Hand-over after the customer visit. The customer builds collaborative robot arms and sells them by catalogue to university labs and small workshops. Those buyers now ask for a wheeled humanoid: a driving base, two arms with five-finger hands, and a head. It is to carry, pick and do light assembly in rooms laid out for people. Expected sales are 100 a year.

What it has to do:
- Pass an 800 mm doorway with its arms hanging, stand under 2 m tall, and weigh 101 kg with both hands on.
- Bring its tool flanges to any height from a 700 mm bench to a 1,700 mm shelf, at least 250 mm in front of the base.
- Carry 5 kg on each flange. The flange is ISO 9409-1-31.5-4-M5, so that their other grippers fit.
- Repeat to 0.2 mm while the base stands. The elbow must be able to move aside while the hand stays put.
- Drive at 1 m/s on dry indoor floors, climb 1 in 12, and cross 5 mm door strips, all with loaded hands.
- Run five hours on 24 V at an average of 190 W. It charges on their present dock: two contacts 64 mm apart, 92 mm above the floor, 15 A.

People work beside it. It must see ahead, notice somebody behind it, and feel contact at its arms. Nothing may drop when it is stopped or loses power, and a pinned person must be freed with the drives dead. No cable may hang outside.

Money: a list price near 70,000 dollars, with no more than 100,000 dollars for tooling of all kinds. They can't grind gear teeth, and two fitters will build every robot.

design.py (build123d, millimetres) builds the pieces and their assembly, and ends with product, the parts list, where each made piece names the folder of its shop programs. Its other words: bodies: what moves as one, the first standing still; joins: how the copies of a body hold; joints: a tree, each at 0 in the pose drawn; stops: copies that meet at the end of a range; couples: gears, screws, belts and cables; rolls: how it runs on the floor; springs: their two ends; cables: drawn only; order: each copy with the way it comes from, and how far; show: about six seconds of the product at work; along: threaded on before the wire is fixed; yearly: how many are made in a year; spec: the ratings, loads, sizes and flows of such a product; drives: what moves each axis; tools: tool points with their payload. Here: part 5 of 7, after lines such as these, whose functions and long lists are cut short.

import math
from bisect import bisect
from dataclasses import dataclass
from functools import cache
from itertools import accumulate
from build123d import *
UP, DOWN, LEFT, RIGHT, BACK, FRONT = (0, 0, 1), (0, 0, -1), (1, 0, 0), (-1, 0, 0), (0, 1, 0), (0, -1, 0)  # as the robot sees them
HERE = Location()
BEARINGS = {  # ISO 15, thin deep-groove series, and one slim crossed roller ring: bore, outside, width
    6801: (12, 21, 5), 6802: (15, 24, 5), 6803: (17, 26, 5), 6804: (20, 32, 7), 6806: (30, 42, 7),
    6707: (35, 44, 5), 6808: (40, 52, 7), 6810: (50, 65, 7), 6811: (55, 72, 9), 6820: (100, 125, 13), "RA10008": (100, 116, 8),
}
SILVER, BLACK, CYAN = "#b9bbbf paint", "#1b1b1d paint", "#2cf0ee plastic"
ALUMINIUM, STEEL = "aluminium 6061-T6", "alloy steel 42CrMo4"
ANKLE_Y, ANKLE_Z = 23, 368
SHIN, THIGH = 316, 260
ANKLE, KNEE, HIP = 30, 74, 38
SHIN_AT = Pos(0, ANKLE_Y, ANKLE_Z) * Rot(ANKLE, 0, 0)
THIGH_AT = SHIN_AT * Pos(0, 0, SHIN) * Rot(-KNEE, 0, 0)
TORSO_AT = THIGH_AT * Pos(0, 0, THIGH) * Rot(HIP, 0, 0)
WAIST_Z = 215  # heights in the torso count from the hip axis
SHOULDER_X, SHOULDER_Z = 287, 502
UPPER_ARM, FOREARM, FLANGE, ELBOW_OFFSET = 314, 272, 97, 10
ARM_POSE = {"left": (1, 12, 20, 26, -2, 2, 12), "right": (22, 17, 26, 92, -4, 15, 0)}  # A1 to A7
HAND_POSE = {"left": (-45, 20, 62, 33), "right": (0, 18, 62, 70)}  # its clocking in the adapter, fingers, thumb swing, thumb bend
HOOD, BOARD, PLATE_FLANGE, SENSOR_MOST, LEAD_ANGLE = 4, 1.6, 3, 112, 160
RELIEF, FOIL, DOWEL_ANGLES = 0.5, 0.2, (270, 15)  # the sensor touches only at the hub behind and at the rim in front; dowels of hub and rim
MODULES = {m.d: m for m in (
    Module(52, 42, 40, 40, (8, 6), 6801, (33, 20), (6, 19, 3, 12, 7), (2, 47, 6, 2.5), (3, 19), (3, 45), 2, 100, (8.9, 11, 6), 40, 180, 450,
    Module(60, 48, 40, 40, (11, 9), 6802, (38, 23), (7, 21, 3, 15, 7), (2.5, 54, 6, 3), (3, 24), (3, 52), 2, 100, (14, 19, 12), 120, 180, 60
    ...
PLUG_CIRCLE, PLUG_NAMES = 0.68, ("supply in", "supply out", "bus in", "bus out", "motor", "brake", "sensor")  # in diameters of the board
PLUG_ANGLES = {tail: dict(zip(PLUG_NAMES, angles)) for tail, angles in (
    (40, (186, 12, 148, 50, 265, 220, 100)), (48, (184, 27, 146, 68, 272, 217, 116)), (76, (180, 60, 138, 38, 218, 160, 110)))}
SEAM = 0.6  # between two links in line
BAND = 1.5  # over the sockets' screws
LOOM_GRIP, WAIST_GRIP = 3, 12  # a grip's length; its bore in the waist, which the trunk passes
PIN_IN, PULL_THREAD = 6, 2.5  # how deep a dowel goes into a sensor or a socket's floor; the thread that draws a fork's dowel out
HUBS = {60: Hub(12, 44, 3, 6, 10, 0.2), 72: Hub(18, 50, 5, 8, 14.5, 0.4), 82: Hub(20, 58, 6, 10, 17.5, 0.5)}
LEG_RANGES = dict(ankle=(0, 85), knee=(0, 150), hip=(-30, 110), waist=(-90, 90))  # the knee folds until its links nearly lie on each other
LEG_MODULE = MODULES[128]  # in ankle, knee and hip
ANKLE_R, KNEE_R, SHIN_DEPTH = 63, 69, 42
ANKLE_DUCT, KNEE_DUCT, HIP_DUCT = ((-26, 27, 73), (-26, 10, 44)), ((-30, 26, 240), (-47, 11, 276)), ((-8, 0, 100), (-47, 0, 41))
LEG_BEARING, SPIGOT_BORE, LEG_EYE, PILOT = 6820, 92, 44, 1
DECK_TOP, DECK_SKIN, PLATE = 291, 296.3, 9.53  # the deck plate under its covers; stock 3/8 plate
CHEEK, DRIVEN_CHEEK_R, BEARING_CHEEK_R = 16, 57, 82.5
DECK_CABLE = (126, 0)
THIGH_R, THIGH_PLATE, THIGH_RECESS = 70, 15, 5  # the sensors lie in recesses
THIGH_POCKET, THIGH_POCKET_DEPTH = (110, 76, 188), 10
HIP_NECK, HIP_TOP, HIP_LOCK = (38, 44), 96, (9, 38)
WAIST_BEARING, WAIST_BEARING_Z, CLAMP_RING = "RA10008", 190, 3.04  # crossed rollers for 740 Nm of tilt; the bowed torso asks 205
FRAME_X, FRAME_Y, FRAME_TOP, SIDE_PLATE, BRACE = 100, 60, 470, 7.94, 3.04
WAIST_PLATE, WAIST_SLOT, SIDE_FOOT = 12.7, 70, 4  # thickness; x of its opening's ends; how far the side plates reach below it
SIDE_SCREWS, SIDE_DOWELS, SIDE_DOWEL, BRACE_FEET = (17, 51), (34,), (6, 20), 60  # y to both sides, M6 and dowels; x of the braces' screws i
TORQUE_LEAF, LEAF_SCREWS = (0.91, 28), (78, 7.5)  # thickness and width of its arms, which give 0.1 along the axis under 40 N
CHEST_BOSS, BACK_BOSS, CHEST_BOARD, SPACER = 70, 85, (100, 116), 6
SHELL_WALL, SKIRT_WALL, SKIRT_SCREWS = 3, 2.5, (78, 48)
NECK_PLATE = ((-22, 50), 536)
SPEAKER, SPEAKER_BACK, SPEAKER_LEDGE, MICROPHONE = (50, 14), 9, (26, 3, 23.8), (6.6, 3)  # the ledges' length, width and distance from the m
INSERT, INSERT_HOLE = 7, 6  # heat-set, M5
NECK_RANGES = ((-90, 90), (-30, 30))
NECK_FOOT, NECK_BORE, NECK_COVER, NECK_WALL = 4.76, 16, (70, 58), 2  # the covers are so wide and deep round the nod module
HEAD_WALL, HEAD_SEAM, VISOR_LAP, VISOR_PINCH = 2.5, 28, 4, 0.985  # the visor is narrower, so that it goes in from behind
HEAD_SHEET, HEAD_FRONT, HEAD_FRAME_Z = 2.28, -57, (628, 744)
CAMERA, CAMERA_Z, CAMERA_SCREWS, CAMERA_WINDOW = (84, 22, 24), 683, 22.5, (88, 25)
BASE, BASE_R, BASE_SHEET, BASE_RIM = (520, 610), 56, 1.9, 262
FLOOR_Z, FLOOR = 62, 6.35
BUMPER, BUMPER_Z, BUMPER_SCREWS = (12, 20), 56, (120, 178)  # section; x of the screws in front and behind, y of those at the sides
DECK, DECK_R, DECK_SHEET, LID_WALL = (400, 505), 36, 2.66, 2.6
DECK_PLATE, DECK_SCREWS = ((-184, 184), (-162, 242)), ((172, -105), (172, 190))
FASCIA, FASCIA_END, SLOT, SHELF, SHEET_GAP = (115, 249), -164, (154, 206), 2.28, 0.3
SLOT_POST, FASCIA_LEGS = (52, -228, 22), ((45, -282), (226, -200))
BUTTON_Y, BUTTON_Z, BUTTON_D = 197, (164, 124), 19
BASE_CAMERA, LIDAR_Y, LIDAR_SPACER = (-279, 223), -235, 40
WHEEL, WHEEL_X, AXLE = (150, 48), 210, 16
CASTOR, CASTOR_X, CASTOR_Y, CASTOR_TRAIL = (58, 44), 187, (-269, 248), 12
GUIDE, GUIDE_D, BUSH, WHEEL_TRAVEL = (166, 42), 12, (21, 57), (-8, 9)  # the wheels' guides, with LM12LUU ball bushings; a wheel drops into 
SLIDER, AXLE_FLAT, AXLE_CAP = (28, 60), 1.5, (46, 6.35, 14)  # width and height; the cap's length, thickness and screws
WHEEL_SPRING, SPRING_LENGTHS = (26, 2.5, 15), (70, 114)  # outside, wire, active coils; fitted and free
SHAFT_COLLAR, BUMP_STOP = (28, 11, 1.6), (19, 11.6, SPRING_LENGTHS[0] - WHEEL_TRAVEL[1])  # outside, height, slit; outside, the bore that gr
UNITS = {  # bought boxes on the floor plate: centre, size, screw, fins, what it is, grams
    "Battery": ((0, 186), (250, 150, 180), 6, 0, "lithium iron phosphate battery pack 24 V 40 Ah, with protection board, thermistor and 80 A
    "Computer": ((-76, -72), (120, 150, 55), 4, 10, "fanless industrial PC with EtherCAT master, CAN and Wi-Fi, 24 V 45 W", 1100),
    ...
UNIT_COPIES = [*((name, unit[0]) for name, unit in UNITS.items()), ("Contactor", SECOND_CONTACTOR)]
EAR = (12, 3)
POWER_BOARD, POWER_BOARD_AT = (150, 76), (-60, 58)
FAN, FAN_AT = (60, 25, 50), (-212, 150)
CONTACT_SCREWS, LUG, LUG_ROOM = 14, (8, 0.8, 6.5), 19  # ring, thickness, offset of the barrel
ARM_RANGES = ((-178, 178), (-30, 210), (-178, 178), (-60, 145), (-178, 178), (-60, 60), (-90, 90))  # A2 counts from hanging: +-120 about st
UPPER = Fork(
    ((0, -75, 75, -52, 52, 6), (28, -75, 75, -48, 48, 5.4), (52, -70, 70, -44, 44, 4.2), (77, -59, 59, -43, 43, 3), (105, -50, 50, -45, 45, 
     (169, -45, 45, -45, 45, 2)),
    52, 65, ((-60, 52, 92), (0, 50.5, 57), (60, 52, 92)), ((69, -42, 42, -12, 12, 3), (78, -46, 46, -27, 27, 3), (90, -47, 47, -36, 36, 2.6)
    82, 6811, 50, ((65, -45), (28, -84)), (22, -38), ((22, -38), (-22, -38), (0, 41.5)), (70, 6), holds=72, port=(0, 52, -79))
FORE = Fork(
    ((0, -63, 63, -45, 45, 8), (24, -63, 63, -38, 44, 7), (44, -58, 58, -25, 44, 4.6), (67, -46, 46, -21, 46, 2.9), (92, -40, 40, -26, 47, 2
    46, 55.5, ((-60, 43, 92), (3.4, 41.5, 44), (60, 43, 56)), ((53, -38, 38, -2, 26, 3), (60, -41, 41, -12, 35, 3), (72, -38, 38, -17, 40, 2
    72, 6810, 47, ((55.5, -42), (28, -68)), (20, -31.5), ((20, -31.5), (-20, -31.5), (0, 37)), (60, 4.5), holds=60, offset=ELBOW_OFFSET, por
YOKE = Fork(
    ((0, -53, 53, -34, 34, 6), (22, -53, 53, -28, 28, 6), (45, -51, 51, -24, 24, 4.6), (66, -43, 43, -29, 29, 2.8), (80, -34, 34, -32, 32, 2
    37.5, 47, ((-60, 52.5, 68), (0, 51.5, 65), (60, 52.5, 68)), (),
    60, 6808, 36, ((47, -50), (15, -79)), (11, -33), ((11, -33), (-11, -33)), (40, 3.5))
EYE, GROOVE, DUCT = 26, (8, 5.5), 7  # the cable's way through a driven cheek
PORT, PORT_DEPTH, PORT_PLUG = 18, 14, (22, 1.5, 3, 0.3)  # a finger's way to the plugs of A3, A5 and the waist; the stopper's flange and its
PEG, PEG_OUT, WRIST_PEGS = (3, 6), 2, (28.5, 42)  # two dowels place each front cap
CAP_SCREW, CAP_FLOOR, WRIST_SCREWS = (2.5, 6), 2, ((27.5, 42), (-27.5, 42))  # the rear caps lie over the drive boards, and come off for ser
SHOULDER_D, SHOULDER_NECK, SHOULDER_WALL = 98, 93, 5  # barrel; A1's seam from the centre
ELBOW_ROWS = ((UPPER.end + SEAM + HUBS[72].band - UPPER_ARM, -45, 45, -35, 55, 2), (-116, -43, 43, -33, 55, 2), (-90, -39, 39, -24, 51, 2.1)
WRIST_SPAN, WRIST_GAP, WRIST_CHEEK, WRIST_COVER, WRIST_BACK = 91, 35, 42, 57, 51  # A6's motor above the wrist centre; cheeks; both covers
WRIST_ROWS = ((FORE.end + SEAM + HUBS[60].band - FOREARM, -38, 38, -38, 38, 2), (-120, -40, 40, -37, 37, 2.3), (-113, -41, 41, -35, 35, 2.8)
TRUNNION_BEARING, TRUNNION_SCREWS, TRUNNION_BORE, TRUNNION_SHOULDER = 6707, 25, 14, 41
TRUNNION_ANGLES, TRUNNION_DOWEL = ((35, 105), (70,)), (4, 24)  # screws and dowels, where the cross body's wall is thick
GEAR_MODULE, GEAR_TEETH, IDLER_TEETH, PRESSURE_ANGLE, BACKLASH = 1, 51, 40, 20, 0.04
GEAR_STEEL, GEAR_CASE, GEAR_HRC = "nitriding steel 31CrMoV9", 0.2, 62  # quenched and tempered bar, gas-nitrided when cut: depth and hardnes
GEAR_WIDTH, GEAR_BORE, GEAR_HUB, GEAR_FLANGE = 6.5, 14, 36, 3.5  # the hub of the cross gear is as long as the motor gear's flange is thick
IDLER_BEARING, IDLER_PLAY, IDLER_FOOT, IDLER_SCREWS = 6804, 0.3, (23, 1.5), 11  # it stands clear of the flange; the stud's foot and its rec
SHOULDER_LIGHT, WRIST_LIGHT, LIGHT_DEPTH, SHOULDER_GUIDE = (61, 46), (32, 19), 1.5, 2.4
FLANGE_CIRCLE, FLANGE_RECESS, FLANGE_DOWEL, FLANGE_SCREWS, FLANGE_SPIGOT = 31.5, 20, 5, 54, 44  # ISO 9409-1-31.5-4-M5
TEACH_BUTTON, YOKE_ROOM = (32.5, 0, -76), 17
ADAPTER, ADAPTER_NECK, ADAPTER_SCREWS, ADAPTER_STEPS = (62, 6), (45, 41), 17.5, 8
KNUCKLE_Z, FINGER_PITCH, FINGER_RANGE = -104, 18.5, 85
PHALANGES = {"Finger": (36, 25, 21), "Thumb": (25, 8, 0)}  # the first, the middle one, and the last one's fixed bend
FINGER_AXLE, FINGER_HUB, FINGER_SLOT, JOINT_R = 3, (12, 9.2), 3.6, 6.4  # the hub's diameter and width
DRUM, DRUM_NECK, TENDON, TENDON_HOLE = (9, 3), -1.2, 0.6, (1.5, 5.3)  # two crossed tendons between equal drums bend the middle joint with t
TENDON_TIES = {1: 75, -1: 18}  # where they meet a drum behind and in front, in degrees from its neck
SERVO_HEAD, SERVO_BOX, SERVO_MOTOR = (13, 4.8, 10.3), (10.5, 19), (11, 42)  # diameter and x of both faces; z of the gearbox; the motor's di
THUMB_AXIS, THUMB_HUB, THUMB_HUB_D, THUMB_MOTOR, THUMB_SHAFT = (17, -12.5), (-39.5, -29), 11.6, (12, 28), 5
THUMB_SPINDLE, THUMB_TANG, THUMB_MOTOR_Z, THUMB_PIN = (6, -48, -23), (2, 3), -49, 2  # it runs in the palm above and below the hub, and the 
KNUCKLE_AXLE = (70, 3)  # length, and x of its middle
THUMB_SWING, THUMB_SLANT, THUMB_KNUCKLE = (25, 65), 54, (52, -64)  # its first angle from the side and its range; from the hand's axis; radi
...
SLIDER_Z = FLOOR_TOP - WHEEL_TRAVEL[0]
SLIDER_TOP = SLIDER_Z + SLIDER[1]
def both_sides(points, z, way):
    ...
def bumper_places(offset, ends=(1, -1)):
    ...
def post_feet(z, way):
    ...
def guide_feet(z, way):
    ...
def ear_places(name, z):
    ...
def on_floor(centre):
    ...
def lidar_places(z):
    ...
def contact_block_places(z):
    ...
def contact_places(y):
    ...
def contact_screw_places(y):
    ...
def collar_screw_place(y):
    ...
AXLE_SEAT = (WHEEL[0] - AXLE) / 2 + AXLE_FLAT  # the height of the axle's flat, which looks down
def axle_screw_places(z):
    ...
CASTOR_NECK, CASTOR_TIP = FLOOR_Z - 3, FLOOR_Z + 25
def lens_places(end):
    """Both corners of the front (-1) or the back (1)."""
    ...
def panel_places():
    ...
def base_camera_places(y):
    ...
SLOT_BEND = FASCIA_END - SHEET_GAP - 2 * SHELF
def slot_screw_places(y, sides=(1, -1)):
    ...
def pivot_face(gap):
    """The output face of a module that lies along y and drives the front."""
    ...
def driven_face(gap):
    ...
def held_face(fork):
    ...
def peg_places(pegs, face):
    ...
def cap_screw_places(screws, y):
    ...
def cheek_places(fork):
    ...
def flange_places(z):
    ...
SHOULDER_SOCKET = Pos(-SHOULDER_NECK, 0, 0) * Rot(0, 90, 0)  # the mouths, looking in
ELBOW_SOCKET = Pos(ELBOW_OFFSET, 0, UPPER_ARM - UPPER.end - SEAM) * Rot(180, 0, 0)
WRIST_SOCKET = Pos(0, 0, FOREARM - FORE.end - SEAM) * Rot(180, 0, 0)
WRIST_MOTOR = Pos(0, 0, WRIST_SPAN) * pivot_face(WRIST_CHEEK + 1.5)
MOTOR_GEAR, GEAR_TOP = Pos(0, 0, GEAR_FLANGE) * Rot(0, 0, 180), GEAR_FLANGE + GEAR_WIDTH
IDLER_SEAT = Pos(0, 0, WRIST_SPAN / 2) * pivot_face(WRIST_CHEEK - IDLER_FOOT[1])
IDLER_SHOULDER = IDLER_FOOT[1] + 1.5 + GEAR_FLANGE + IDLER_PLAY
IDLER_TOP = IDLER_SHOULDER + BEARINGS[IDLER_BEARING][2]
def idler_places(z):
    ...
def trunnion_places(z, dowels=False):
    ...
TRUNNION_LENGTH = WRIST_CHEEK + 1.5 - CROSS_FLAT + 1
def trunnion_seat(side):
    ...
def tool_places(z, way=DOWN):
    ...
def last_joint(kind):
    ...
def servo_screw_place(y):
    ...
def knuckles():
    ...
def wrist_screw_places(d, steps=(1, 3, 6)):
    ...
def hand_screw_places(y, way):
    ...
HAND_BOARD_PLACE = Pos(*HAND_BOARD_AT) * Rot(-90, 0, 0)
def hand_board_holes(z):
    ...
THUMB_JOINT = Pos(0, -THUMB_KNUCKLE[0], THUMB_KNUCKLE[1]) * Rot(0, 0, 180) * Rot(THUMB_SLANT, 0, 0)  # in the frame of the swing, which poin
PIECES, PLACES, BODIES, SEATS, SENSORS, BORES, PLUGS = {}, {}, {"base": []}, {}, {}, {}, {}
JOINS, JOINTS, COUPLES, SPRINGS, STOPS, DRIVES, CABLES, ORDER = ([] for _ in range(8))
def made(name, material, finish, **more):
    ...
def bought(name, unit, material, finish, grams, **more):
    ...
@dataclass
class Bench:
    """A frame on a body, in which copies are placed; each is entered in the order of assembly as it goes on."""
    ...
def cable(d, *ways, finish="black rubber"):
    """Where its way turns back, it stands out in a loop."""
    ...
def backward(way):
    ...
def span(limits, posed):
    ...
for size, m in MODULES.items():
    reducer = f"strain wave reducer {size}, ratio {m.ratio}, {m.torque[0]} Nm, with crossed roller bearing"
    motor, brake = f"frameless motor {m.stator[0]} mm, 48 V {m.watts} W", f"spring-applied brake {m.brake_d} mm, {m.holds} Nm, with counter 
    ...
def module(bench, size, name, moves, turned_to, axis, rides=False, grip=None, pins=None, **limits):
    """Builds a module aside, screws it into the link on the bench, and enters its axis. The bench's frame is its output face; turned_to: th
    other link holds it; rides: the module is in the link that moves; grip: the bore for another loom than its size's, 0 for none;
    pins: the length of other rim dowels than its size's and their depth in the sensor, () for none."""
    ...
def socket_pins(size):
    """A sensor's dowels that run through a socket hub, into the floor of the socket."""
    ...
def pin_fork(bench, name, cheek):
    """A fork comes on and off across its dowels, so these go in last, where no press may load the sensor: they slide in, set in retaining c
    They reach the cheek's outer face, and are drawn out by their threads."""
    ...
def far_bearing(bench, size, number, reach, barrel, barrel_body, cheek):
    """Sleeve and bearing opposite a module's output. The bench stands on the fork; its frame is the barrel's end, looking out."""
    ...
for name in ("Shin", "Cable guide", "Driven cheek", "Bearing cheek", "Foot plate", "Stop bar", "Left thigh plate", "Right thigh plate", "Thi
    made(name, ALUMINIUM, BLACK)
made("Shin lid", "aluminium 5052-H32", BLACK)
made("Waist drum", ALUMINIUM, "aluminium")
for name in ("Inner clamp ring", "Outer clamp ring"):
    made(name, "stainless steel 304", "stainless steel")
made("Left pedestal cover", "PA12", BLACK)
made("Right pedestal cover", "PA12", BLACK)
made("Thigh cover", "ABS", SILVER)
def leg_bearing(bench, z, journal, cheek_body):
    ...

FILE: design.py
def leg(base):
    """From the deck to the waist's sensor; gives the benches of shin, thigh, hip and torso."""
    at_ankle = Pos(0, ANKLE_Y, ANKLE_Z)
    pedestal = base.at(at_ankle).aside()
    shin = Bench(SHIN_AT, "shin", pedestal.steps)
    link = shin.put("Shin")
    shin.put("Cable guide", way=BACK)
    shin.screws(4, 50, guide_places(-SHIN_DEPTH), sunk_by=4.5)
    module(shin.at(ANKLE_FACE), LEG_MODULE.d, "ankle", base.body, at_ankle * ANKLE_FACE, UP, rides=True, range=span(LEG_RANGES["ankle"], ANKLE))
    module(shin.at(KNEE_FACE), LEG_MODULE.d, "knee", "thigh", THIGH_AT * THIGH_FACES[0], DOWN, range=span(LEG_RANGES["knee"], KNEE))
    shin.put("Shin lid", way=BACK, travel=20)
    shin.screws(3, 8, shin_lid_places(), "ISO10642")
    pedestal.put("Driven cheek", way=LEFT, travel=20)
    pedestal.screws(6, 20, within(ANKLE_FACE, rim_places(LEG_MODULE, CHEEK - PILOT)), sunk_by=6.5)
    outer = leg_bearing(shin, 0, link, base.body)
    pedestal.put("Bearing cheek", way=RIGHT, travel=20, glue=outer)
    foot = pedestal.aside()
    foot.put("Foot plate")
    foot.put("Stop bar", travel=20)
    foot.screws(5, 20, stop_bar_places(FOOT_TOP - PLATE), "ISO10642")
    foot.screws(4, 8, earth_place(), "ISO7380")
    pedestal.fit("foot", foot, DOWN, 40)
    pedestal.screws(8, 20, cheek_foot_places(1, FOOT_TOP - PLATE) + cheek_foot_places(-1, FOOT_TOP - PLATE), "ISO10642")
    base.fit("pedestal", pedestal, UP, 40)
    pedestal = base.at(at_ankle)
    pedestal.screws(8, 20, foot_places(FOOT_TOP), travel=140)
    pedestal.put("Left pedestal cover", travel=150)
    pedestal.put("Right pedestal cover", way=RIGHT)
    for side, seat in PEDESTAL_SEATS.items():
        pedestal.screws(4, 12 if side > 0 else 10, cheek_cover_places(side, seat), "ISO7380")

    shin, thigh, hip = (Bench(frame, body, base.steps) for frame, body in ((SHIN_AT, "shin"), (THIGH_AT, "thigh"), (TORSO_AT, "hip")))
    knee_screws, hip_screws = (within(face, rim_places(LEG_MODULE, THIGH_PLATE - THIGH_RECESS)) for face in THIGH_FACES)
    thigh.put("Left thigh plate", way=LEFT, travel=20)
    thigh.screws(6, 20, knee_screws)
    thigh.put("Thigh web", way=RIGHT, travel=110)
    thigh.screws(6, 16, web_places(1, THIGH_OUT - THIGH_POCKET_DEPTH))
    aside = hip.aside()
    block_ = aside.put("Hip block")
    aside.screws(5, 8, hip_screw_places(), "ISO7380")
    module(aside.at(HIP_FACE), LEG_MODULE.d, "hip", "thigh", THIGH_AT * THIGH_FACES[1], UP, rides=True, range=span(LEG_RANGES["hip"], HIP))
    hip.fit("hip", aside, RIGHT, 120)
    thigh.screws(6, 20, hip_screws)
    rings = [leg_bearing(shin, SHIN, link, "thigh"), leg_bearing(hip, 0, block_, "thigh")]
    plate = thigh.put("Right thigh plate", way=RIGHT, travel=30)
    JOINS.extend([outer, plate, "glue"] for outer in rings)
    thigh.screws(6, 16, web_places(-1, THIGH_OUT - THIGH_POCKET_DEPTH))
    for side in (1, -1):
        thigh.put("Thigh cover", Rot(0, 0, 90 - 90 * side), (side, 0, 0), 30)
        thigh.screws(2.2, 16, tongue_places(side), "TAPPING", 7)

    ring_ = hip.aside()
    sleeve = ring_.put("Waist sleeve")
    inner, outer = ring_.bearing(WAIST_BEARING, Pos(0, 0, WAIST_BEARING_Z), hip.body, "torso", travel=20)
    ring_.put("Inner clamp ring", travel=20)
    ring_.screws(3, length_for(3, CLAMP_RING), inner_clamp_places(WAIST_BEARING_TOP + CLAMP_RING))
    drum = ring_.put("Waist drum", travel=30, body="torso")
    ring_.put("Outer clamp ring", way=DOWN, travel=110, body="torso")
    ring_.at(body="torso").screws(4, length_for(4, CLAMP_RING), outer_clamp_places(WAIST_BEARING_Z - CLAMP_RING))
    JOINS.extend([[inner, sleeve, "glue"], [outer, drum, "glue"]])
    hip.fit("waist bearing", ring_, UP, 20)
    hip.screws(5, 16, waist_places(HIP_TOP + 6))
    module(hip.at(WAIST_FACE), 82, "waist", "torso", TORSO_AT * WAIST_FACE, UP, grip=WAIST_GRIP, pins=(24, PIN_IN), range=list(LEG_RANGES["waist"]))
    return shin, thigh, hip, hip.at(body="torso")


made("Torque leaf", "stainless steel 304", "stainless steel")
for name in ("Waist plate", "Waist ring", "Side plate", "Neck plate", "Brace", "Neck foot", "Neck post"):
    made(name, ALUMINIUM, "aluminium")
made("Shoulder tube", ALUMINIUM, BLACK)
made("Head frame", "aluminium 5052-H32", BLACK)
made("Chest board", "FR4", "green")
made("Waist skirt", "ABS", "black plastic")
for name in ("Collar", "Front neck cover", "Rear neck cover", "Visor"):
    made(name, "PA12", BLACK)
for name, material in (("Chest shell", "ABS"), ("Back shell", "ABS"), ("Face shell", "PA12"), ("Rear head shell", "PA12")):
    made(name, material, SILVER)
bought("Board spacer", f"spacer 3.2 x 6 x {SPACER}", "PA6", "white plastic", 0.2)
bought("Speaker", f"loudspeaker {SPEAKER[0]} mm, 4 ohm 3 W", "steel", "black plastic", 38)
bought("Neck liner", f"polyamide sleeve {NECK_BORE - 1} x {NECK_BORE}, cut to length", "PA6", "black plastic", 0.1)
bought("Microphone", "electret microphone 6 mm in its boot, 3 V", "aluminium 6061-T6", "black plastic", 0.2)
bought("Depth camera", "structured-light stereo camera, 1280 x 720, USB 5 V 2.5 W", "aluminium 6061-T6", "#26272a plastic", 62, threads=threads(3, camera_threads(), 7))


def mount_board(bench, name, sizes):
    """A board on four spacers; the bench's frame is the face that carries them."""
    places = board_corners(*sizes)
    bench.each("Board spacer", sunk(places, BOARD), 15)
    bench.put(name, Pos(0, 0, SPACER), travel=20)
    bench.screws(3, 12, sunk(places, -SPACER))


def torso_frame(torso):
    plate = torso.put("Waist plate", travel=20)
    torso.screws(5, 20, drum_places(WAIST_TOP))
    torso.put("Waist ring", travel=30)
    torso.put("Torque leaf", travel=20)
    torso.screws(4, 20, rim_places(MODULES[82], LEAF_TOP))
    torso.screws(5, 12, corners(*LEAF_SCREWS, LEAF_TOP))
    for side in (1, -1):
        torso.put("Side plate", Rot(0, 0, 90 - 90 * side), (side, 0, 0), 20)
        torso.dowels(*SIDE_DOWEL, waist_plate_places(side, FRAME_OUT - SIDE_DOWEL[1], SIDE_DOWELS), 25, press=plate)
        torso.screws(6, length_for(6, SIDE_PLATE), waist_plate_places(side, FRAME_OUT))
    for side in (1, -1):
        torso.put("Waist skirt", Rot(0, 0, 90 + 90 * side), (0, side, 0), 120)
    torso.screws(2.2, 16, corners(*SKIRT_SCREWS, WAIST_TOP), "TAPPING", WAIST_PLATE - PLATE)
    top = torso.aside()
    top.put("Neck plate")
    module(top.at(YAW_FACE), 52, "neck yaw", "neck", torso.frame * YAW_HELD, UP, range=list(NECK_RANGES[0]))
    top.put("Collar")
    top.screws(2.9, 16, collar_places(NECK_PLATE[1], DOWN), "TAPPING")
    torso.fit("neck plate", top, UP, 70)
    for side in (1, -1):
        torso.screws(4, 16, neck_plate_places(side, FRAME_OUT), "ISO10642")
        torso.put("Shoulder tube", shoulder_root(side), (side, 0, 0), 20)
        torso.screws(6, 20, tube_places(side * FRAME_X, (-side, 0, 0)))
    torso.put("Brace", Rot(0, 0, 180), FRONT, 20)
    torso.screws(4, 10, brace_places(-1, FRAME_Y + BRACE) + brace_foot_places(-1, FRAME_Y + BRACE))
    mount_board(torso.at(Pos(0, -FRAME_Y, BRACE_MID) * Rot(-90, 0, 0)), "Chest board", CHEST_BOARD)


def torso_shells(torso):
    front = torso.aside()
    shell = front.put("Chest shell")
    front.standard("Insert M5", f"INSERT M5x{INSERT}", chest_feet(), 15, press=shell)
    front.at(SPEAKER_AT).put("Speaker", way=DOWN, travel=20, glue=shell)
    front.at(MICROPHONE_AT).put("Microphone", Pos(0, 0, -MICROPHONE[1]), DOWN, 20, glue=shell)
    torso.fit("chest", front, FRONT, 160)
    torso.screws(5, 10, diagonal_places(CHEST_BOSS, -FRAME_Y, BACK))
    torso.put("Brace", way=BACK, travel=20)
    torso.screws(4, 10, brace_places(1, FRAME_Y + BRACE) + brace_foot_places(1, FRAME_Y + BRACE))
    torso.put("Back shell", way=BACK, travel=110)
    torso.screws(3, 6, diagonal_places(BACK_BOSS, FRAME_Y + BRACE + SHELL_WALL, BACK))


def neck_and_head(torso):
    neck, head = torso.at(body="neck"), torso.at(body="head")
    yoke = neck.aside()
    foot = yoke.put("Neck foot")
    yoke.put("Neck liner", YAW_FACE, travel=10, glue=foot)
    yoke.put("Neck post", travel=20)
    yoke.screws(3, 10, post_places(NECK_FOOT_TOP - NECK_FOOT), "ISO10642")
    neck.fit("neck yoke", yoke, UP, 20)
    neck.screws(3, 10, within(YAW_HELD, rim_places(MODULES[52], NECK_FOOT)))
    module(neck.at(NOD_FACE), 52, "neck pitch", "head", head.frame * NOD_FACE, UP, range=list(NECK_RANGES[1]))
    neck.put("Front neck cover", way=FRONT, travel=50)
    neck.put("Rear neck cover", way=BACK, travel=50)
    neck.screws(3, 8, neck_cover_places(NECK_POST_HALF + NECK_WALL), travel=12)
    inside = head.aside()
    inside.put("Head frame")
    inside.put("Depth camera", Pos(0, HEAD_FRONT, CAMERA_Z) * Rot(90, 0, 0), FRONT, 20)
    inside.screws(3, 8, camera_places(HEAD_FRONT + HEAD_SHEET))
    head.fit("head frame", inside, LEFT, 90)
    head.screws(3, 8, within(NOD_FACE, rim_places(MODULES[52], HEAD_SHEET)))
    face = head.aside()
    shell = face.put("Face shell")
    face.put("Visor", way=BACK, travel=140, glue=shell)
    head.fit("face", face, FRONT, 130)
    head.screws(2.9, 9.5, face_places(HEAD_FRONT + HEAD_SHEET), "TAPPING")
    head.put("Rear head shell", way=BACK, travel=80)
    head.screws(2.9, 13, rear_screw_places(HEAD_SEAM + 3), "TAPPING")
    return neck, head


made("Floor plate", "mild steel S235", BLACK)
made("Deck cover", "aluminium 5052-H32", "#8b8c90 paint")
made("Base wall", "aluminium 5052-H32", SILVER)
made("Wall tab", "aluminium 5052-H32", SILVER)
made("Front sill", "aluminium 5052-H32", SILVER)
made("Bumper", "aluminium 6063-T6", BLACK)
made("Base lid", "ABS", SILVER)
for name in ("Lower fascia", "Upper fascia", "Slot floor", "Slot roof", "Camera bracket"):
    made(name, "aluminium 5052-H32", BLACK)
made("Slot post", "aluminium 6063-T6", BLACK)
made("Corner lens", "resin", CYAN)
made("Contact block", "phenolic laminate", "#5a3a22 plastic")
made("Charging contact", "copper", "nickel")
made("Power board", "FR4", "green")
made("Guide column", "hardened shaft steel", "steel")
made("Wheel spring", "spring steel", "steel")
made("Axle cap", "structural steel S355", "zinc steel")
for name in ("Deck plate", "Post", "Fascia leg", "Wheel slider"):
    made(name, ALUMINIUM, "aluminium")
for name, (*_, unit, grams) in UNITS.items():
    bought(name, unit, "aluminium 6061-T6", "dark grey paint", grams)
bought("Fan", "fan 60 x 25, 24 V 2 W", "PBT-GF30", "black plastic", 55)
bought("Lidar", "scanning lidar, 270 degrees, 20 m, Ethernet, 24 V 4 W", "PC", "black plastic", 230, threads=threads(3, lidar_places(0), 6))
bought("Lidar spacer", f"spacer 3.2 x 8 x {LIDAR_SPACER}", "aluminium 6061-T6", "aluminium", 4.5)
bought("Guide bush", f"linear ball bushing LM12LUU, {GUIDE_D} x {BUSH[0]} x {BUSH[1]}", "bearing steel 100Cr6", "steel", 80)
bought("Shaft collar", f"slit shaft collar {GUIDE_D} x {SHAFT_COLLAR[0]} x {SHAFT_COLLAR[1]}", "steel", "blackened steel", 38, threads=threads(4, collar_screw_place(-SHAFT_COLLAR[2] / 2), 8))
bought("Bump stop", f"polyurethane bump stop {BUMP_STOP[1]} x {BUMP_STOP[0]} x {BUMP_STOP[2]}", "TPU", "#c9a227 plastic", 4)
bought("Cable lug", "angled ring lug M4, for 4 mm2", "copper", "nickel", 1.5)
bought("Corner LED strip", "flexible LED strip, cyan, 24 V 1 W", "PET", "white plastic", 2)
for name, material, finish, grams in (("Hub stator", "steel", "steel", 1500), ("Hub wheel", "aluminium 6061-T6", "black rubber", 1150)):
    bought(name, "hub servo motor 150 mm with polyurethane tyre, encoder and brake, 24 V 200 W", material, finish, grams)
CASTOR_THREAD = [{"male": True, "d": 12, "pitch": 1.75, "from": [0, 0, CASTOR_TIP], "to": [0, 0, FLOOR_Z + 1]}]
for name, material, grams, more in (("Castor stem", "steel", 40, {"threads": CASTOR_THREAD}), ("Castor fork", "zinc", 150, {}), ("Castor wheels", "PA6", 95, {})):
    bought(name, "twin-wheel swivel castor 58 mm, stem M12 x 25, 50 kg", material, "black plastic", grams, **more)
BUTTON_THREAD = {"d": BUTTON_D, "pitch": 1}
for name, unit, finish in (
        ("Start button", "push button 19 mm, green, 24 V", "#1f7a3a plastic"), ("Stop button", "latching stop button 19 mm, red, two break contacts, 24 V", "#a02028 plastic"),
        ("Release button", "push button 19 mm, blue, two make contacts, 24 V", "#1f4a9a plastic"), ("Axis selector", "coded rotary selector 19 mm, 24 positions, 24 V", "black plastic"),
        ("Rear sensor", "wide-angle ultrasonic safety sensor 19 mm, 0.03 to 2 m, two switching outputs, 24 V 0.5 W", "black plastic")):
    bought(name, unit, "stainless steel 304", finish, 22, threads=[{"male": True, **BUTTON_THREAD, "from": [0, 0, -14], "to": [0, 0, 0]}])
bought("Button nut", "panel nut M19 x 1", "brass C360", "nickel", 4, threads=[{"male": False, **BUTTON_THREAD, "from": [0, 0, 0], "to": [0, 0, 3]}])
WHEELS = []


def castor(base, name, x, y):
    stem = base.at(Pos(x, y, 0))
    fork = stem.at(body=f"{name} fork")
    axle = fork.at(Pos(0, CASTOR_TRAIL, CASTOR[0] / 2) * Rot(0, 90, 0))
    *_, wheels = stem.step([stem.copy("Castor stem"), fork.copy("Castor fork"), axle.copy("Castor wheels", body=name)], DOWN, 70)
    stem.standard("Nut M12", "ISO4032 M12", [Pos(0, 0, FLOOR_TOP)], 60)
    stem.hinge(f"{name} swivel", fork.body)
    axle.hinge(name, name)
    WHEELS.append([name, wheels])


def drive_wheel(base, side, floor):
    s, name = 1 if side == "left" else -1, f"{side} wheel"
    half = base.at(Rot(0, 0, 90 - 90 * s))
    carrier, guides = half.at(body=f"{side} slider"), [Pos(GUIDE[0], way * GUIDE[1], 0) for way in (1, -1)]
    bushed = carrier.aside()
    slider = bushed.put("Wheel slider")
    bushes = [bushed.put("Guide bush", guide * Pos(0, 0, SLIDER_TOP - BUSH[1]), travel=65, glue=slider) for guide in guides]
    half.fit(f"{side} slider", bushed, UP, 30)
    for guide in guides:
        guide_column, seat = half.put("Guide column", guide * Pos(0, 0, FLOOR_TOP), travel=90), half.at(guide * Pos(0, 0, SLIDER_TOP))
        bump = seat.put("Bump stop", Pos(0, 0, WHEEL_TRAVEL[1]), travel=150, press=guide_column)
        spring = seat.put("Wheel spring", travel=160)
        SPRINGS.append({"copy": spring, "from": [carrier.body, point(seat.frame)], "to": [base.body, point(seat.frame, z=SPRING_LENGTHS[0])]})
        collar = seat.at(Pos(0, 0, SPRING_LENGTHS[0]) * Rot(0, 0, 0 if guide is guides[0] else 180))
        collar.put("Shaft collar", travel=100, clamp=guide_column)
        collar.screws(4, 10, collar_screw_place(4))
    half.screws(6, 20, guide_feet(FLOOR_Z, DOWN)[::2], "ISO10642")
    hub = carrier.at(across(WHEEL_X, WHEEL[0] / 2))
    stator, wheel = hub.step([hub.copy("Hub stator"), hub.copy("Hub wheel", body=name)], LEFT, 100)
    carrier.put("Axle cap", way=DOWN, travel=20)
    carrier.screws(6, 20, axle_screw_places(AXLE_SEAT - AXLE_CAP[1]))
    half.at(Pos(GUIDE[0], 0, SLIDER_Z)).slide(f"{side} suspension", carrier.body, UP, list(WHEEL_TRAVEL), [(slider, floor), (bushes[-1], bump)], holds_by="load")
    hub.hinge(name, name, (0, 0, s))
    DRIVES.append({"joint": name, "by": [stator, wheel], "rated": 10, "peak": 25, "speed": 920, "brake": True})
    WHEELS.append([name, wheel])


def corner_lights(bench, end, holders):
    for place, holder in zip(lens_places(end), holders):
        corner = bench.at(place)
        light = corner.aside()
        lens = light.put("Corner lens")
        light.put("Corner LED strip", Pos(*CORNER, 0), (-1, -1, 0), 20, glue=lens)
        corner.fit(f"{lens} light", light, (1, 1, 0), 60)
        JOINS.append([lens, holder, "glue"])

def fascia(base):
    """The lidar's slot: TIG-welded from the hidden side, and set on four legs."""
    front = base.aside()
    floor = front.put("Slot floor")
    PIECES["Stud M4"] = {"bought": "STUD M4x10"}
    for place in both_sides(FASCIA_LEGS, SLOT[0], DOWN):
        front.put("Stud M4", place, travel=15, press=floor)
    front.put("Lower fascia", way=DOWN, travel=45, weld=floor)
    posts = [front.put("Slot post", Pos(side * SLOT_POST[0], SLOT_POST[1], 0), weld=floor) for side in (1, -1)]
    roof_ = front.put("Slot roof", travel=20, weld=floor)
    JOINS.extend([post, roof_, "weld"] for post in posts)
    band = front.put("Upper fascia", travel=20, weld=roof_)
    front.put("Camera bracket", travel=45, weld=roof_)
    for place in both_sides(FASCIA_LEGS, FLOOR_TOP, UP):
        front.put("Fascia leg", place, DOWN, 45)
    front.put("Depth camera", Pos(0, *BASE_CAMERA) * Rot(90, 0, 0), travel=50)
    front.screws(3, 8, base_camera_places(BASE_CAMERA[0] + SHELF))
    corner_lights(front, -1, [band, band])
    base.fit("fascia", front, UP, 190)
    base.screws(4, 16, both_sides(FASCIA_LEGS, FLOOR_Z, DOWN))


def chassis(base):
    floor = base.put("Floor plate")
    for side in ("left", "right"):
        drive_wheel(base, side, floor)
    base.each("Post", post_feet(FLOOR_TOP, UP))
    base.screws(8, 20, post_feet(FLOOR_Z, DOWN), "ISO10642", travel=FLOOR_Z + 3)
    for side, s in (("left", 1), ("right", -1)):
        castor(base, f"front {side} castor", s * CASTOR_X, CASTOR_Y[0])
        castor(base, f"rear {side} castor", s * CASTOR_X, CASTOR_Y[1])
    for name, centre in UNIT_COPIES:
        base.put(name, on_floor(centre), travel=220)
        base.at(on_floor(centre)).screws(UNITS[name][2], 10, ear_places(name, EAR[1]))
    mount_board(base.at(on_floor(POWER_BOARD_AT)), "Power board", POWER_BOARD)
    base.put("Fan", on_floor(FAN_AT))
    base.at(on_floor(FAN_AT)).screws(4, 30, corners(FAN[2] / 2, FAN[2] / 2, FAN[1]))
    dock = base.aside()
    dock.put("Contact block")
    dock.each("Charging contact", [Pos(*point(place)) * Rot(-90, 0, 0) for place in contact_places(CONTACT_BACK)])
    dock.screws(4, 25, contact_screw_places(CONTACT_FRONT))
    lugs = [Pos(*point(place)) * Rot(90, 0, 0) for place in contact_places(CONTACT_BACK)]
    dock.each("Cable lug", lugs)
    dock.screws(4, 6, sunk(lugs, -LUG[1]), travel=20)
    base.fit("dock contacts", dock, BACK, 50)
    base.screws(5, 16, contact_block_places(FLOOR_Z))
    lidar = base.at(Pos(0, LIDAR_Y, 0))
    lidar.each("Lidar spacer", corners(22, 22, FLOOR_TOP))
    lidar.put("Lidar", Pos(0, 0, FLOOR_TOP + LIDAR_SPACER))
    lidar.screws(3, 50, lidar_places(FLOOR_Z))

    fascia(base)
    shell = base.aside()
    wall = shell.put("Base wall")
    for place in (HERE, Pos(0, 0, sum(SLOT)) * Rot(0, 180, 0)):
        shell.put("Wall tab", place, FRONT, 20, weld=wall)
    for name, place in zip(("Start button", "Stop button", "Release button", "Axis selector", "Rear sensor", "Rear sensor"), panel_places()):
        shell.each(name, [place], 40)
        shell.each("Button nut", [place * Pos(0, 0, -BASE_SHEET) * Rot(180, 0, 0)], 40)
    corner_lights(shell, 1, [wall, wall])
    base.fit("wall", shell, BACK, 480)
    base.screws(3, 6, slot_screw_places(SLOT_BEND + SHELF), "ISO7380")
    base.put("Front sill", way=FRONT, travel=160)
    base.put("Bumper", way=BACK, travel=320)
    base.put("Bumper", Rot(0, 0, 180), FRONT, 320)
    base.screws(4, 20, bumper_places(BUMPER[0]), "ISO10642")
    base.put("Deck plate", travel=20)
    base.screws(8, 20, post_feet(DECK_TOP, UP), "ISO10642")
    base.screws(6, 20, guide_feet(DECK_TOP, UP), "ISO10642")
    base.put("Base lid", travel=60)
    base.put("Deck cover", travel=20)
    base.screws(3, 12, both_sides(DECK_SCREWS, DECK_TOP + LID_WALL + DECK_SHEET + 0.1, UP), "ISO10642")


for name in ("Shoulder housing", "Upper arm", "Elbow housing", "Forearm", "Wrist housing", "Tool yoke"):
    made(name, "aluminium A356", SILVER)
for name in ("Shoulder light cap", "Shoulder cap", "Elbow cap", "Inner elbow cap", "Yoke cap", "Rear yoke cap", "Link cover", "Wrist cover"):
    made(name, "PA12", SILVER)
bought("Trunnion liner", f"polyamide sleeve {TRUNNION_BORE - 1} x {TRUNNION_BORE}, cut to length", "PA6", "black plastic", 0.3)
for name in ("Pivot sleeve 82", "Pivot sleeve 72", "Pivot sleeve 60", "Socket hub 82", "Socket hub 72", "Socket hub 60", "Trunnion", "Tool flange"):
    made(name, "aluminium 7075-T6", "aluminium")
for name in ("Gear flange", "Idler stud"):
    made(name, STEEL, "blackened steel")
for name in ("Motor gear", "Idler gear", "Cross gear"):
    made(name, GEAR_STEEL, "blackened steel")
made("Cross body", ALUMINIUM, SILVER)
for name, light in (("Shoulder", SHOULDER_LIGHT), ("Wrist", WRIST_LIGHT)):
    made(f"{name} light guide", "resin", CYAN)
    bought(f"{name} LED ring", f"LED ring, cyan, with current regulator, 48 V 0.5 W, {light[0]} mm", "FR4", "white plastic", light[0] / 25)
for name, finish, grams in (("Shoulder band", "black rubber", 4), ("Upper arm band", "#5c5e62 rubber", 4), ("Forearm band", "#a4a6aa rubber", 3)):
    bought(name, f"self-adhesive silicone sealing band, {name.lower()[:-5]} size", "silicone", finish, grams)
bought("Port stopper", f"blanking stopper for a hole of {PORT}", "rubber EPDM", "#a4a6aa rubber", 1)
bought("Teach button", "push button 8 mm, 24 V", "stainless steel 304", "stainless steel", 3)


def arm_frames(side):
    """The frames of an arm's seven links in the torso."""
    s = 1 if side == "left" else -1
    a1, a2, a3, a4, a5, a6, a7 = ARM_POSE[side]
    swing = Pos(s * SHOULDER_X, 0, SHOULDER_Z) * Rot(-a1, 0, 0)
    upper = swing * Rot(0, -s * a2, 0)
    elbow = upper * Rot(0, 0, 90 - s * a3) * Pos(-ELBOW_OFFSET, 0, -UPPER_ARM)
    forearm = elbow * Rot(0, a4, 0)
    wrist = forearm * Pos(ELBOW_OFFSET, 0, -FOREARM) * Rot(0, 0, -s * a5)
    cross = wrist * Rot(0, a6, 0) * Rot(0, 0, -90)
    return swing * Rot(0, 90 - 90 * s, 0), upper, elbow, forearm, wrist, cross, cross * Rot(0, s * a7, 0)


def over_sensor(bench, axis, name, frame, outside, band):
    """Screws a hub on an axis' sensor, slides the next link's socket over hub and dowels, screws it, and sticks the band over the screws. Gives the link."""
    m, seat = SEATS[axis][1], bench.at(frame)
    hub = HUBS[m.d]
    seat.put(f"Socket hub {m.d}", travel=30)
    seat.screws(m.rim[0], length_for(m.rim[0], rim_grip(m)), rim_places(m, hub.length), sunk_by=hub.length - rim_grip(m))
    link = bench.put(name, way=direction(frame, UP), travel=40)
    seat.screws(hub.screw, length_for(hub.screw, (outside - m.d) / 2 - BAND - hub.sunk), socket_places(m, outside - 2 * BAND), "ISO10642", hub.sunk)
    JOINS.append([*seat.step([seat.copy(band)], None, 0, in_place="wound"), link, "glue"])
    return link


def close_fork(bench, fork, axis, link, barrel, barrel_body):
    """Pins and screws the driven cheek to its sensor, and gives the other its bearing."""
    screw, end = MODULES[fork.pivot].rim[0], fork.gap - SEAM
    pin_fork(bench, axis, fork.face - fork.gap)
    bench.screws(screw, length_for(screw, fork.face - fork.gap - screw - 0.5), cheek_places(fork), sunk_by=screw + 0.5)
    far_bearing(bench.at(Pos(0, end, 0) * Rot(-90, 0, 0)), fork.pivot, fork.bearing, sleeve_reach(fork), barrel, barrel_body, link)
    press_pegs(bench, fork.pegs, fork.face, link)


def press_pegs(bench, pegs, face, link):
    bench.dowels(*PEG, sunk(peg_places(pegs, face), PEG[1] - PEG_OUT), 10, press=link)


def rear_cap(bench, name, screws, face):
    bench.put(name, way=BACK, travel=20)
    bench.screws(*CAP_SCREW, cap_screw_places(screws, face + CAP_FLOOR), travel=10)


def sleeve_reach(fork):
    return fork.face - 0.5 - BEARINGS[fork.bearing][2] - fork.gap + SEAM


def light_ring(bench, name, cover, place, cover_place, depth):
    """A cover with its light guide outside and its LEDs inside, built aside."""
    aside = bench.aside()
    shell = aside.put(cover, cover_place)
    aside.at(place).put(f"{name} light guide", travel=10, glue=shell)
    aside.at(place).put(f"{name} LED ring", Pos(0, 0, -depth - 1.2), DOWN, 25, glue=shell)
    bench.fit(f"{bench.body} light", aside, FRONT, 30)
    return shell


def wrist_gears(wrist, cross, output, side):
    """The greased train from A6's sensor to the cross body; the idler slides into both meshes last."""
    axis, idles, follows = f"{side} A6", f"{side} wrist idler", f"{side} wrist cross"
    driving, driven, post = output.at(MOTOR_GEAR), cross.at(trunnion_seat(1) * Pos(0, 0, TRUNNION_LENGTH)), wrist.at(IDLER_SEAT)
    first = driving.put("Motor gear", travel=20)
    driving.screws(3, 10, trunnion_places(GEAR_WIDTH), "ISO10642")
    last = driven.put("Cross gear", travel=20)
    driven.screws(3, 25, trunnion_places(GEAR_TOP), "ISO10642")
    stud = post.put("Idler stud", travel=20)
    post.screws(3, 16, idler_places(IDLER_TOP), sunk_by=3.2)
    rings = post.bearing(IDLER_BEARING, Pos(0, 0, IDLER_SHOULDER), wrist.body, idles, travel=20)
    meshed = Rot(0, 0, (180 + ARM_POSE[side][5] * GEAR_TEETH) / IDLER_TEETH)
    idler = post.put("Idler gear", Pos(0, 0, IDLER_SHOULDER) * meshed, travel=20, body=idles, glue=rings[1])
    JOINS.append([rings[0], stud, "glue"])
    post.at(Pos(0, 0, IDLER_SHOULDER)).hinge(idles, idles, DOWN)
    wrist.hinge(follows, cross.body, BACK)
    COUPLES.append({"follows": idles, "drive": axis, "ratio": -GEAR_TEETH / IDLER_TEETH, "between": [idler, first]})
    COUPLES.append({"follows": follows, "drive": idles, "ratio": -IDLER_TEETH / GEAR_TEETH, "between": [last, idler]})


def arm(torso, side):
    """From the A1 module in the torso to the tool flange; gives the benches of its seven links."""
    s, pose = 1 if side == "left" else -1, ARM_POSE[side]
    names = [f"{side} {link}" for link in ("shoulder", "upper arm", "elbow", "forearm", "wrist", "cross", "tool")]
    shoulder, upper, elbow, forearm, wrist, cross, tool = (torso.at(frame, name) for frame, name in zip(arm_frames(side), names))
    axes = [f"{side} A{k}" for k in range(1, 8)]
    ranges = [span(limits, posed) for limits, posed in zip(ARM_RANGES, pose)]

    root = torso.at(shoulder_root(s))
    module(root, 82, axes[0], shoulder.body, shoulder.frame * SHOULDER_SOCKET, (0, 0, -s), pins=socket_pins(82), range=ranges[0])
    housing = over_sensor(shoulder, axes[0], "Shoulder housing", SHOULDER_SOCKET, SHOULDER_D - 2, "Shoulder band")
    a2 = shoulder.at(pivot_face(UPPER.gap))
    module(a2, 82, axes[1], upper.body, upper.frame * driven_face(UPPER.gap), (0, 0, s), pins=(), range=ranges[1])
    link = upper.put("Upper arm", way=DOWN, travel=130)
    close_fork(upper, UPPER, axes[1], link, housing, shoulder.body)
    lit = facing((0, -UPPER.rows[0][2] + LIGHT_DEPTH + 0.5, 0), FRONT)
    JOINS.append([light_ring(upper, "Shoulder", "Shoulder light cap", lit, HERE, UPPER.rows[0][2] - LIGHT_DEPTH - 0.5 - UPPER.face - UPPER.cap_room[1]), link, "glue"])
    rear_cap(upper, "Shoulder cap", UPPER.screws, UPPER.face)

    a3 = upper.at(held_face(UPPER))
    module(a3, 72, axes[2], elbow.body, elbow.frame * ELBOW_SOCKET, (0, 0, s), pins=socket_pins(72), range=ranges[2])
    upper.put("Port stopper", facing(UPPER.port, BACK), BACK, 20, press=link)
    housing = over_sensor(elbow, axes[2], "Elbow housing", ELBOW_SOCKET, 2 * ELBOW_ROWS[0][2], "Upper arm band")
    a4 = elbow.at(pivot_face(FORE.gap))
    module(a4, 72, axes[3], forearm.body, forearm.frame * driven_face(FORE.gap), DOWN, pins=(), range=ranges[3])
    link = forearm.put("Forearm", way=DOWN, travel=110)
    close_fork(forearm, FORE, axes[3], link, housing, elbow.body)
    forearm.put("Elbow cap", way=FRONT, travel=20, glue=link)
    rear_cap(forearm, "Inner elbow cap", FORE.screws, FORE.face)

    a5 = forearm.at(held_face(FORE))
    module(a5, 60, axes[4], wrist.body, wrist.frame * WRIST_SOCKET, (0, 0, s), pins=socket_pins(60), range=ranges[4])
    forearm.put("Port stopper", facing(FORE.port, BACK), BACK, 20, press=link)
    housing = over_sensor(wrist, axes[4], "Wrist housing", WRIST_SOCKET, 2 * WRIST_ROWS[0][2], "Forearm band")
    a6, pin = wrist.at(WRIST_MOTOR), MODULES[60].dowel[1]
    output = module(a6, 60, axes[5], f"{side} motor gear", a6.frame * Rot(0, 0, -pose[5]), DOWN, grip=0, pins=(pin, pin - GEAR_FLANGE), range=ranges[5])
    output.pinned("Gear flange", TRUNNION_DOWEL[0], 10, within(MOTOR_GEAR, trunnion_places(-GEAR_FLANGE, True)))
    output.screws(3, 10, rim_places(MODULES[60], GEAR_FLANGE), "ISO10642")

    inner = cross.aside()
    hand = Bench(tool.frame, tool.body, inner.steps)
    barrel = inner.put("Cross body")
    a7 = inner.at(pivot_face(YOKE.gap))
    module(a7, 60, axes[6], tool.body, tool.frame * driven_face(YOKE.gap), (0, 0, -s), pins=(), range=ranges[6])
    link = hand.put("Tool yoke", way=DOWN, travel=100)
    close_fork(hand, YOKE, axes[6], link, barrel, cross.body)
    hand.put("Yoke cap", way=FRONT, travel=20, glue=link)
    rear_cap(hand, "Rear yoke cap", YOKE.screws, YOKE.face)
    hand.put("Teach button", facing(TEACH_BUTTON, LEFT), LEFT, 20, glue=link)
    hand.pinned("Tool flange", FLANGE_DOWEL, 10, [facing((FLANGE_CIRCLE / 2, 0, 5 - FLANGE), DOWN)], DOWN)
    hand.screws(3, 10, flange_places(-FLANGE), sunk_by=6)
    wrist.fit(f"{side} cross", inner, DOWN, 100)
    gear_pins = trunnion_places(TRUNNION_LENGTH + GEAR_TOP - TRUNNION_DOWEL[1] - 2, True)
    for way in (1, -1):
        seat = cross.at(trunnion_seat(way))
        rings = seat.bearing(TRUNNION_BEARING, Pos(0, 0, TRUNNION_LENGTH - 1.5 - BEARINGS[TRUNNION_BEARING][2]), cross.body, wrist.body, travel=20)
        trunnion = seat.pinned("Trunnion", *TRUNNION_DOWEL, gear_pins, travel=30) if way > 0 else seat.put("Trunnion", travel=25)
        JOINS.extend([[rings[1], housing, "glue"], [rings[0], trunnion, "glue"]])
    seat.screws(3, 12, trunnion_places(TRUNNION_LENGTH), sunk_by=3.5)
    seat.put("Trunnion liner", travel=15, glue=trunnion)
    wrist_gears(wrist, cross, output, side)
    press_pegs(wrist, WRIST_PEGS, WRIST_CHEEK, housing)
    JOINS.append([light_ring(wrist, "Wrist", "Link cover", facing((0, 1 - WRIST_COVER, WRIST_SPAN), FRONT), HERE, 1), housing, "glue"])
    rear_cap(wrist, "Wrist cover", WRIST_SCREWS, WRIST_CHEEK)
    return shoulder, upper, elbow, forearm, wrist, cross, tool


def shoulder_root(s):
    return Pos(s * (SHOULDER_X - SHOULDER_NECK), 0, SHOULDER_Z) * Rot(0, 90 * s, 0)


for name in ("Left palm", "Right palm", "Thumb base", "Finger phalanx", "Thumb phalanx", "Finger tip", "Thumb tip"):
    made(name, "aluminium A356", SILVER)
for name in ("Hand back", "Thumb cover"):
    made(name, "PA12", SILVER)
for name in ("Finger pad", "Tip pad"):
    made(name, "silicone", "#c4c5c8 plastic")
for name in ("Knuckle axle", "Thumb spindle"):
    made(name, "stainless steel 304", "stainless steel")
made("Hand adapter", ALUMINIUM, "aluminium")
made("Hand board", "FR4", "green")
for name, material, grams in (("Finger servo", "aluminium 6061-T6", 22), ("Finger servo wheel", "steel", 3)):
    bought(name, "micro servo gear motor 11 mm with self-locking worm stage, ratio 2000, encoder and current sensing, RS485, 24 V 6 W", material, BLACK, grams)
for name, grams in (("Thumb motor", 15), ("Thumb motor shaft", 4)):
    bought(name, "micro servo gear motor 12 mm, ratio 1000, with tang, RS485, 24 V 2 W", "steel", "steel", grams)


def finger(bench, kind, bend, name):
    """A finger, built aside; the bench's frame is its knuckle. Gives the group, and the benches of its two links."""
    group, finger_pad = bench.aside(), kind == "Finger"
    bone = group.at(Rot(-bend, 0, 0), f"{name} phalanx")
    tip = bone.at(Pos(0, 0, -PHALANGES[kind][0]) * Rot(-bend, 0, 0), f"{name} tip")
    first = bone.put(f"{kind} phalanx")
    if finger_pad:
        bone.put("Finger pad", way=FRONT, travel=10, glue=first)
    last = tip.put(f"{kind} tip", way=DOWN, travel=20)
    tip.at(body=bone.body).dowels(FINGER_AXLE, 12, spots(LEFT, (-6, 0, 0)), 25, press=first)
    tip.at(last_joint(kind)).put("Tip pad", way=FRONT, travel=10, glue=last)
    return group, bone, tip

def finger_drive(bench, bone, tip, bend, name):
    """Puts the servo's dog into the first phalanx, and enters the finger's axes and its two tendons."""
    case, wheel = bench.step([bench.copy("Finger servo"), bone.copy("Finger servo wheel")], LEFT, 25)
    bench.hinge(name, bone.body, RIGHT, range=span((0, FINGER_RANGE), bend))
    tip.at(body=bone.body).hinge(f"{name} middle joint", tip.body, RIGHT)
    COUPLES.append({"follows": f"{name} middle joint", "drive": name, "ratio": 1, "cable": True})
    DRIVES.append({"joint": name, "by": [case, wheel], "rated": 0.6, "peak": 1.2, "speed": 90})  # the peak gives 10 N at a finger's tip, and 15 N at the thumb's
    PLUGS[name] = bench
    radius, long = (DRUM[0] + TENDON) / 2, math.dist(point(bone.frame), point(tip.frame))
    leaves = 90 + math.degrees(math.asin(2 * radius / long))

    def wrap(on, x, side, up):
        """A tendon's way round a drum's back (1) or front (-1), from the neck to where it leaves."""
        tied = TENDON_TIES[side]
        turns = [math.radians(tied + (leaves + side * bend - tied) * k / 2) for k in range(3)]
        return [p for turn in turns for p in on.way((x, side * radius * math.sin(turn), up * radius * math.cos(turn)), (0, side * math.cos(turn), -up * math.sin(turn)))]

    for side in (1, -1):
        crossing = bone.way((side * TENDON, 0, -long / 2), (0, side * math.cos(math.radians(leaves)), -math.sin(math.radians(leaves))))
        cable(TENDON, wrap(bench, side * TENDON, side, 1), crossing, backward(wrap(tip, side * TENDON, -side, -1)), finish="steel")


def hand(tool, side):
    s, (clocked, bend, swing, thumb_bend) = 1 if side == "left" else -1, HAND_POSE[side]
    flange = tool.at(Pos(0, 0, -FLANGE))
    flange.put("Hand adapter", way=DOWN, travel=20)
    flange.screws(5, 16, tool_places(-ADAPTER[1]))
    socket_ = flange.at(Rot(0, 0, clocked))
    inside = socket_.aside()
    body_ = inside.put(f"{side.capitalize()} palm")
    motor = inside.at(Pos(s * THUMB_AXIS[0], THUMB_AXIS[1], THUMB_MOTOR_Z))
    thumb = inside.at(Pos(s * THUMB_AXIS[0], THUMB_AXIS[1], 0) * Rot(0, 0, s * (90 - THUMB_SWING[0] - swing)), f"{side} thumb base")
    case, shaft = motor.step([motor.copy("Thumb motor"), thumb.copy("Thumb motor shaft", Pos(0, 0, THUMB_MOTOR_Z))], BACK, 40)
    JOINS.append([case, body_, "glue"])
    base = thumb.aside()
    metacarpal, knuckle = base.put("Thumb base"), base.at(THUMB_JOINT)
    group, *links = finger(knuckle, "Thumb", thumb_bend, f"{side} thumb")
    knuckle.fit(f"{side} thumb", group, DOWN, 30)
    finger_drive(knuckle, *links, thumb_bend, f"{side} thumb")
    JOINS.append([DRIVES[-1]["by"][0], metacarpal, "glue"])
    knuckle.dowels(FINGER_AXLE, 14, spots(LEFT, (-FINGER_HUB[1] / 2, 0, 0)), press=metacarpal)
    knuckle.put("Thumb cover", way=LEFT, travel=15, glue=metacarpal)
    thumb.fit(f"{side} thumb base", base, FRONT, 70)
    spindle = thumb.put("Thumb spindle", travel=50)
    thumb.dowels(THUMB_PIN, 10, [facing((-s * 5, 0, sum(THUMB_HUB) / 2), (s, 0, 0))], 30, press=spindle)
    motor.hinge(f"{side} thumb swing", thumb.body, (0, 0, -s), range=span((0, THUMB_SWING[1]), swing))
    PLUGS[f"{side} thumb swing"] = motor
    DRIVES.append({"joint": f"{side} thumb swing", "by": [case, shaft], "rated": 0.4, "peak": 0.8, "speed": 90})
    for name, place in zip(("little", "ring", "middle", "index")[::s], knuckles()):
        group, *links = finger(inside.at(place), "Finger", bend, f"{side} {name} finger")
        finger_drive(group, *links, bend, f"{side} {name} finger")
        inside.fit(f"{side} {name} finger", group, BACK, 40)
    inside.put("Knuckle axle", facing((KNUCKLE_AXLE[1], 0, KNUCKLE_Z), LEFT), RIGHT, 85, press=body_)
    inside.screws(2, 16, [place * screw for place in knuckles() for screw in servo_screw_place(SERVO_MOTOR[0] / 2)])
    board = inside.at(HAND_BOARD_PLACE)
    board.put("Hand board", travel=30)
    board.screws(2, 6, hand_board_holes(BOARD))
    inside.put("Hand back", way=BACK, travel=30)
    inside.screws(2, 8, hand_screw_places(HAND_BACK_FLOOR, BACK), travel=20)
    socket_.fit(f"{side} hand", inside, DOWN, 30)
    socket_.screws(3, 8, wrist_screw_places(ADAPTER_NECK[0]), "ISO7380")
    return flange, socket_, thumb


base = Bench(HERE, "base", ORDER)
chassis(base)
shin, thigh, hip, torso = leg(base)
torso_frame(torso)
ARMS, HANDS = {}, {}
for side in ARM_POSE:
    ARMS[side] = arm(torso, side)
    HANDS[side] = hand(ARMS[side][-1], side)
torso_shells(torso)
neck, head = neck_and_head(torso)


# ================================================================ wiring
def lanes(cores, run, bench):
    """Each core's way along one run; its place in the loom counts along x and y of the bench, at the run's start."""
    axes, ways = [Vector(direction(bench.frame, way)) for way in (LEFT, BACK)], {name: [] for name in cores}
    before = Vector(run[0][2])
    for body_name, at, heading in run:
        ahead = Vector(heading)
        axes, before = [axis - (before + ahead) * (axis.dot(ahead) / (1 + before.dot(ahead))) for axis in axes], ahead
        for name, (_, u, v) in cores.items():
            ways[name].append([body_name, list(Vector(at) + axes[0] * u + axes[1] * v), heading])
    return ways


def loom(cores, starts, ways, ends):
    """The cores that have a plug at both ends."""
    for name in (name for name in cores if name in starts and name in ends):
        cable(cores[name][0], starts[name], ways[name], ends[name], finish=CORE_FINISH[name])


def drive_plug(m, which, aside=0):
    """Where a plug sits in the module; the board lies face down."""
    return point(Rot(0, 0, -PLUG_ANGLES[m.tail][which]), PLUG_CIRCLE * m.tail / 2, aside, -m.board - BOARD - PLUG_HEIGHT)


def to_plug(name, which, way=None, aside=0):
    """A lead's end at a plug of a drive board: from the side, where the way that leads there is given, or else from behind."""
    bench, m, _ = SEATS[name]
    end = bench.way(drive_plug(m, which, aside), UP)
    if way:
        reach, normal = Vector(end[0][1]) - Vector(way[-1][1]), Vector(end[0][2])
        end[0][2] = list((reach - normal * reach.dot(normal)).normalized())
    return end


def joint_plugs(name, end, way=None):
    """For each core, where it enters a drive board ("in") or leaves it ("out")."""
    plus, minus = POLES[SEATS[name][1].tail]
    ends = {core: to_plug(name, f"{kind} {end}", way, aside) for core, (kind, aside) in dict(plus=("supply", plus), minus=("supply", minus), bus=("bus", 0)).items()}
    return ends if end == "in" else {core: backward(last) for core, last in ends.items()}


def chest_plugs(name, way):
    x, y = CHEST_PLUGS[name]
    places = dict(plus=(x + POLES[76][0], y), minus=(x + POLES[76][1], y), bus=CHEST_PLUGS.get(f"{name}_bus"))
    return {core: chest_board.way((*place, BOARD + 6), way) for core, place in places.items() if place}


def through_tube(name, x=0, y=0):
    bench, m, _ = SEATS[name]
    return bench.way((x, y, -m.board - BOARD), UP, (x, y, -RELIEF - 4), UP)


def along_flat(name):
    bench, m, _ = SEATS[name]
    return bench.way((-m.brake_flat - FLAT_WAY[0], FLAT_WAY[1], -m.brake), DOWN)


def along(start, end, first=0.25, last=0.9):
    """The way through a drilled duct."""
    heading = Vector(end) - Vector(start)
    return tuple(Vector(start) + heading * first), tuple(heading), tuple(Vector(start) + heading * last), tuple(heading)


def through_cheek(bench, fork, last=0.85):
    (y0, z0), (y1, z1), y = *fork.duct, GROOVE[1] / 2 - fork.face
    return bench.way((0, y, -EYE / 2), DOWN, (0, y, z0 + 4), DOWN, *along((0, -y0, z0), (0, -y1, z1), 0.25, last))


def onward(cores, name, way, to):
    """From one joint's board through its tube, and on to the next; the small boards' plugs are entered from the side."""
    ways = lanes(cores, through_tube(name) + way, SEATS[name][0])
    loom(cores, joint_plugs(name, "out"), ways, joint_plugs(to, "in", cores is not TRUNK and way))
    return ways


def plug(board, plugs, name):
    return board.way((*plugs[name], BOARD + 6), UP)


def terminal(name, x, end, at=None):
    """Into a bought box, at its front (-1) or back (1) end; at: the centre of a second copy."""
    centre, (_, long, high), *_ = UNITS[name]
    return base.at(on_floor(at or centre)).way((x, end * long / 2, 0.6 * high), (0, -end, 0))


for name, (bench, m, output) in SEATS.items():
    (x, y), core, pads = polar(m.lead_circle / 2, LEAD_ANGLE), round(m.lead / 2.2, 1), -m.board - BOARD
    run = bench.way((x, y, 2 - m.end), DOWN, (x, y, -m.plate), DOWN, (min(x, -m.flat - m.lead / 2 - 0.3), y, -m.board), DOWN)
    for k, way in lanes({k: (core, *polar(0.58 * core, 120 * k)) for k in (-1, 0, 1)}, run, bench).items():
        cable(core, way, to_plug(name, "motor", m is not LEG_MODULE and run, k * PHASE_PITCH[m.tail]), finish="red rubber")
    run = bench.way((-m.brake_flat, -m.tail / 5, -m.plate - 4), (-1, 0, -2), (-m.brake_flat - LEAD, -m.tail / 5, pads), DOWN)
    cable(LEAD, run, to_plug(name, "brake", run), finish="blue rubber")
    (x, y, z), lane = drive_plug(m, "sensor"), BORES[name] / 2 - 0.7
    cable(LEAD, bench.way((x, y, z), (-x, -y, y), (0, lane, pads), UP), output.way((0, lane, -m.sensor), UP, (0, m.tube[0] / 2 + 1, LEAD / 2 - RELIEF + FOIL), (0, 1, 0.5)), finish="white rubber")

chest_board = torso.at(Pos(0, SPACER - FRAME_Y, BRACE_MID) * Rot(-90, 0, 0))
power_board = base.at(on_floor(POWER_BOARD_AT) * Pos(0, 0, SPACER))

# The trunk, from the base to the chest. Its media lead is one length; the waist's drive takes its supply from the chest board, so that the trunk's supply passes it by.
riser = (DECK_CABLE[0], ANKLE_Y + DECK_CABLE[1])
rising = lanes(FIRST_TRUNK, base.way((*riser, 190), UP, (*riser, ANKLE_Z - 24), UP) + backward(through_tube("ankle")), base)
sources = dict(plus=backward(terminal("Converter", 40, 1)), minus=backward(terminal("Converter", 30, 1)), stop=backward(terminal("Safety relay", 6, -1)),
               bus=backward(terminal("Computer", 40, 1)) + base.way((0, 20, 140), LEFT, (90, 20, 150), LEFT))
loom(FIRST_TRUNK, sources, rising, {**joint_plugs("ankle", "in"), "stop": joint_plugs("ankle", "in")["bus"]})
in_shin = lanes(TRUNK, shin.way(*along(*ANKLE_DUCT[::-1], 0), (-26, 30, 150), UP, (-26, 29, 220), UP, *along(*KNEE_DUCT, 0.05, 0.8))
                + SEATS["knee"][0].way((-LEG_MODULE.flat - 6, -20, -LEG_MODULE.board), DOWN), shin.at(facing(ANKLE_DUCT[1], Vector(ANKLE_DUCT[0]) - Vector(ANKLE_DUCT[1]))))
ankle_turn = shin.way((-34, -10, 12), (0, 0.5, 1))
loom(TRUNK, {core: way + ankle_turn * (core == "bus") for core, way in joint_plugs("ankle", "out").items()}, in_shin, joint_plugs("knee", "in"))
in_thigh = onward(TRUNK, "knee", thigh.way((THIGH_OUT + 16, 0, 30), UP, (THIGH_OUT + 16, 0, THIGH - 30), UP) + backward(through_tube("hip")), "hip")
hip_drive, past_plate = SEATS["hip"][0], hip.at(Pos(-1.9, 0, 1.25))
in_hip = lanes(TRUNK, hip_drive.way((-LEG_MODULE.flat - 4.5, 0, -LEG_MODULE.board), UP) + past_plate.way(*along(*HIP_DUCT[::-1], 0.06, 0.7)), hip_drive.at(Rot(0, 0, -90)))
in_waist = lanes({**TRUNK, **WAIST_FEED}, through_tube("waist") + torso.way((0, 0, WAIST_Z + 16), UP), SEATS["waist"][0].at(Rot(0, 0, 180)))
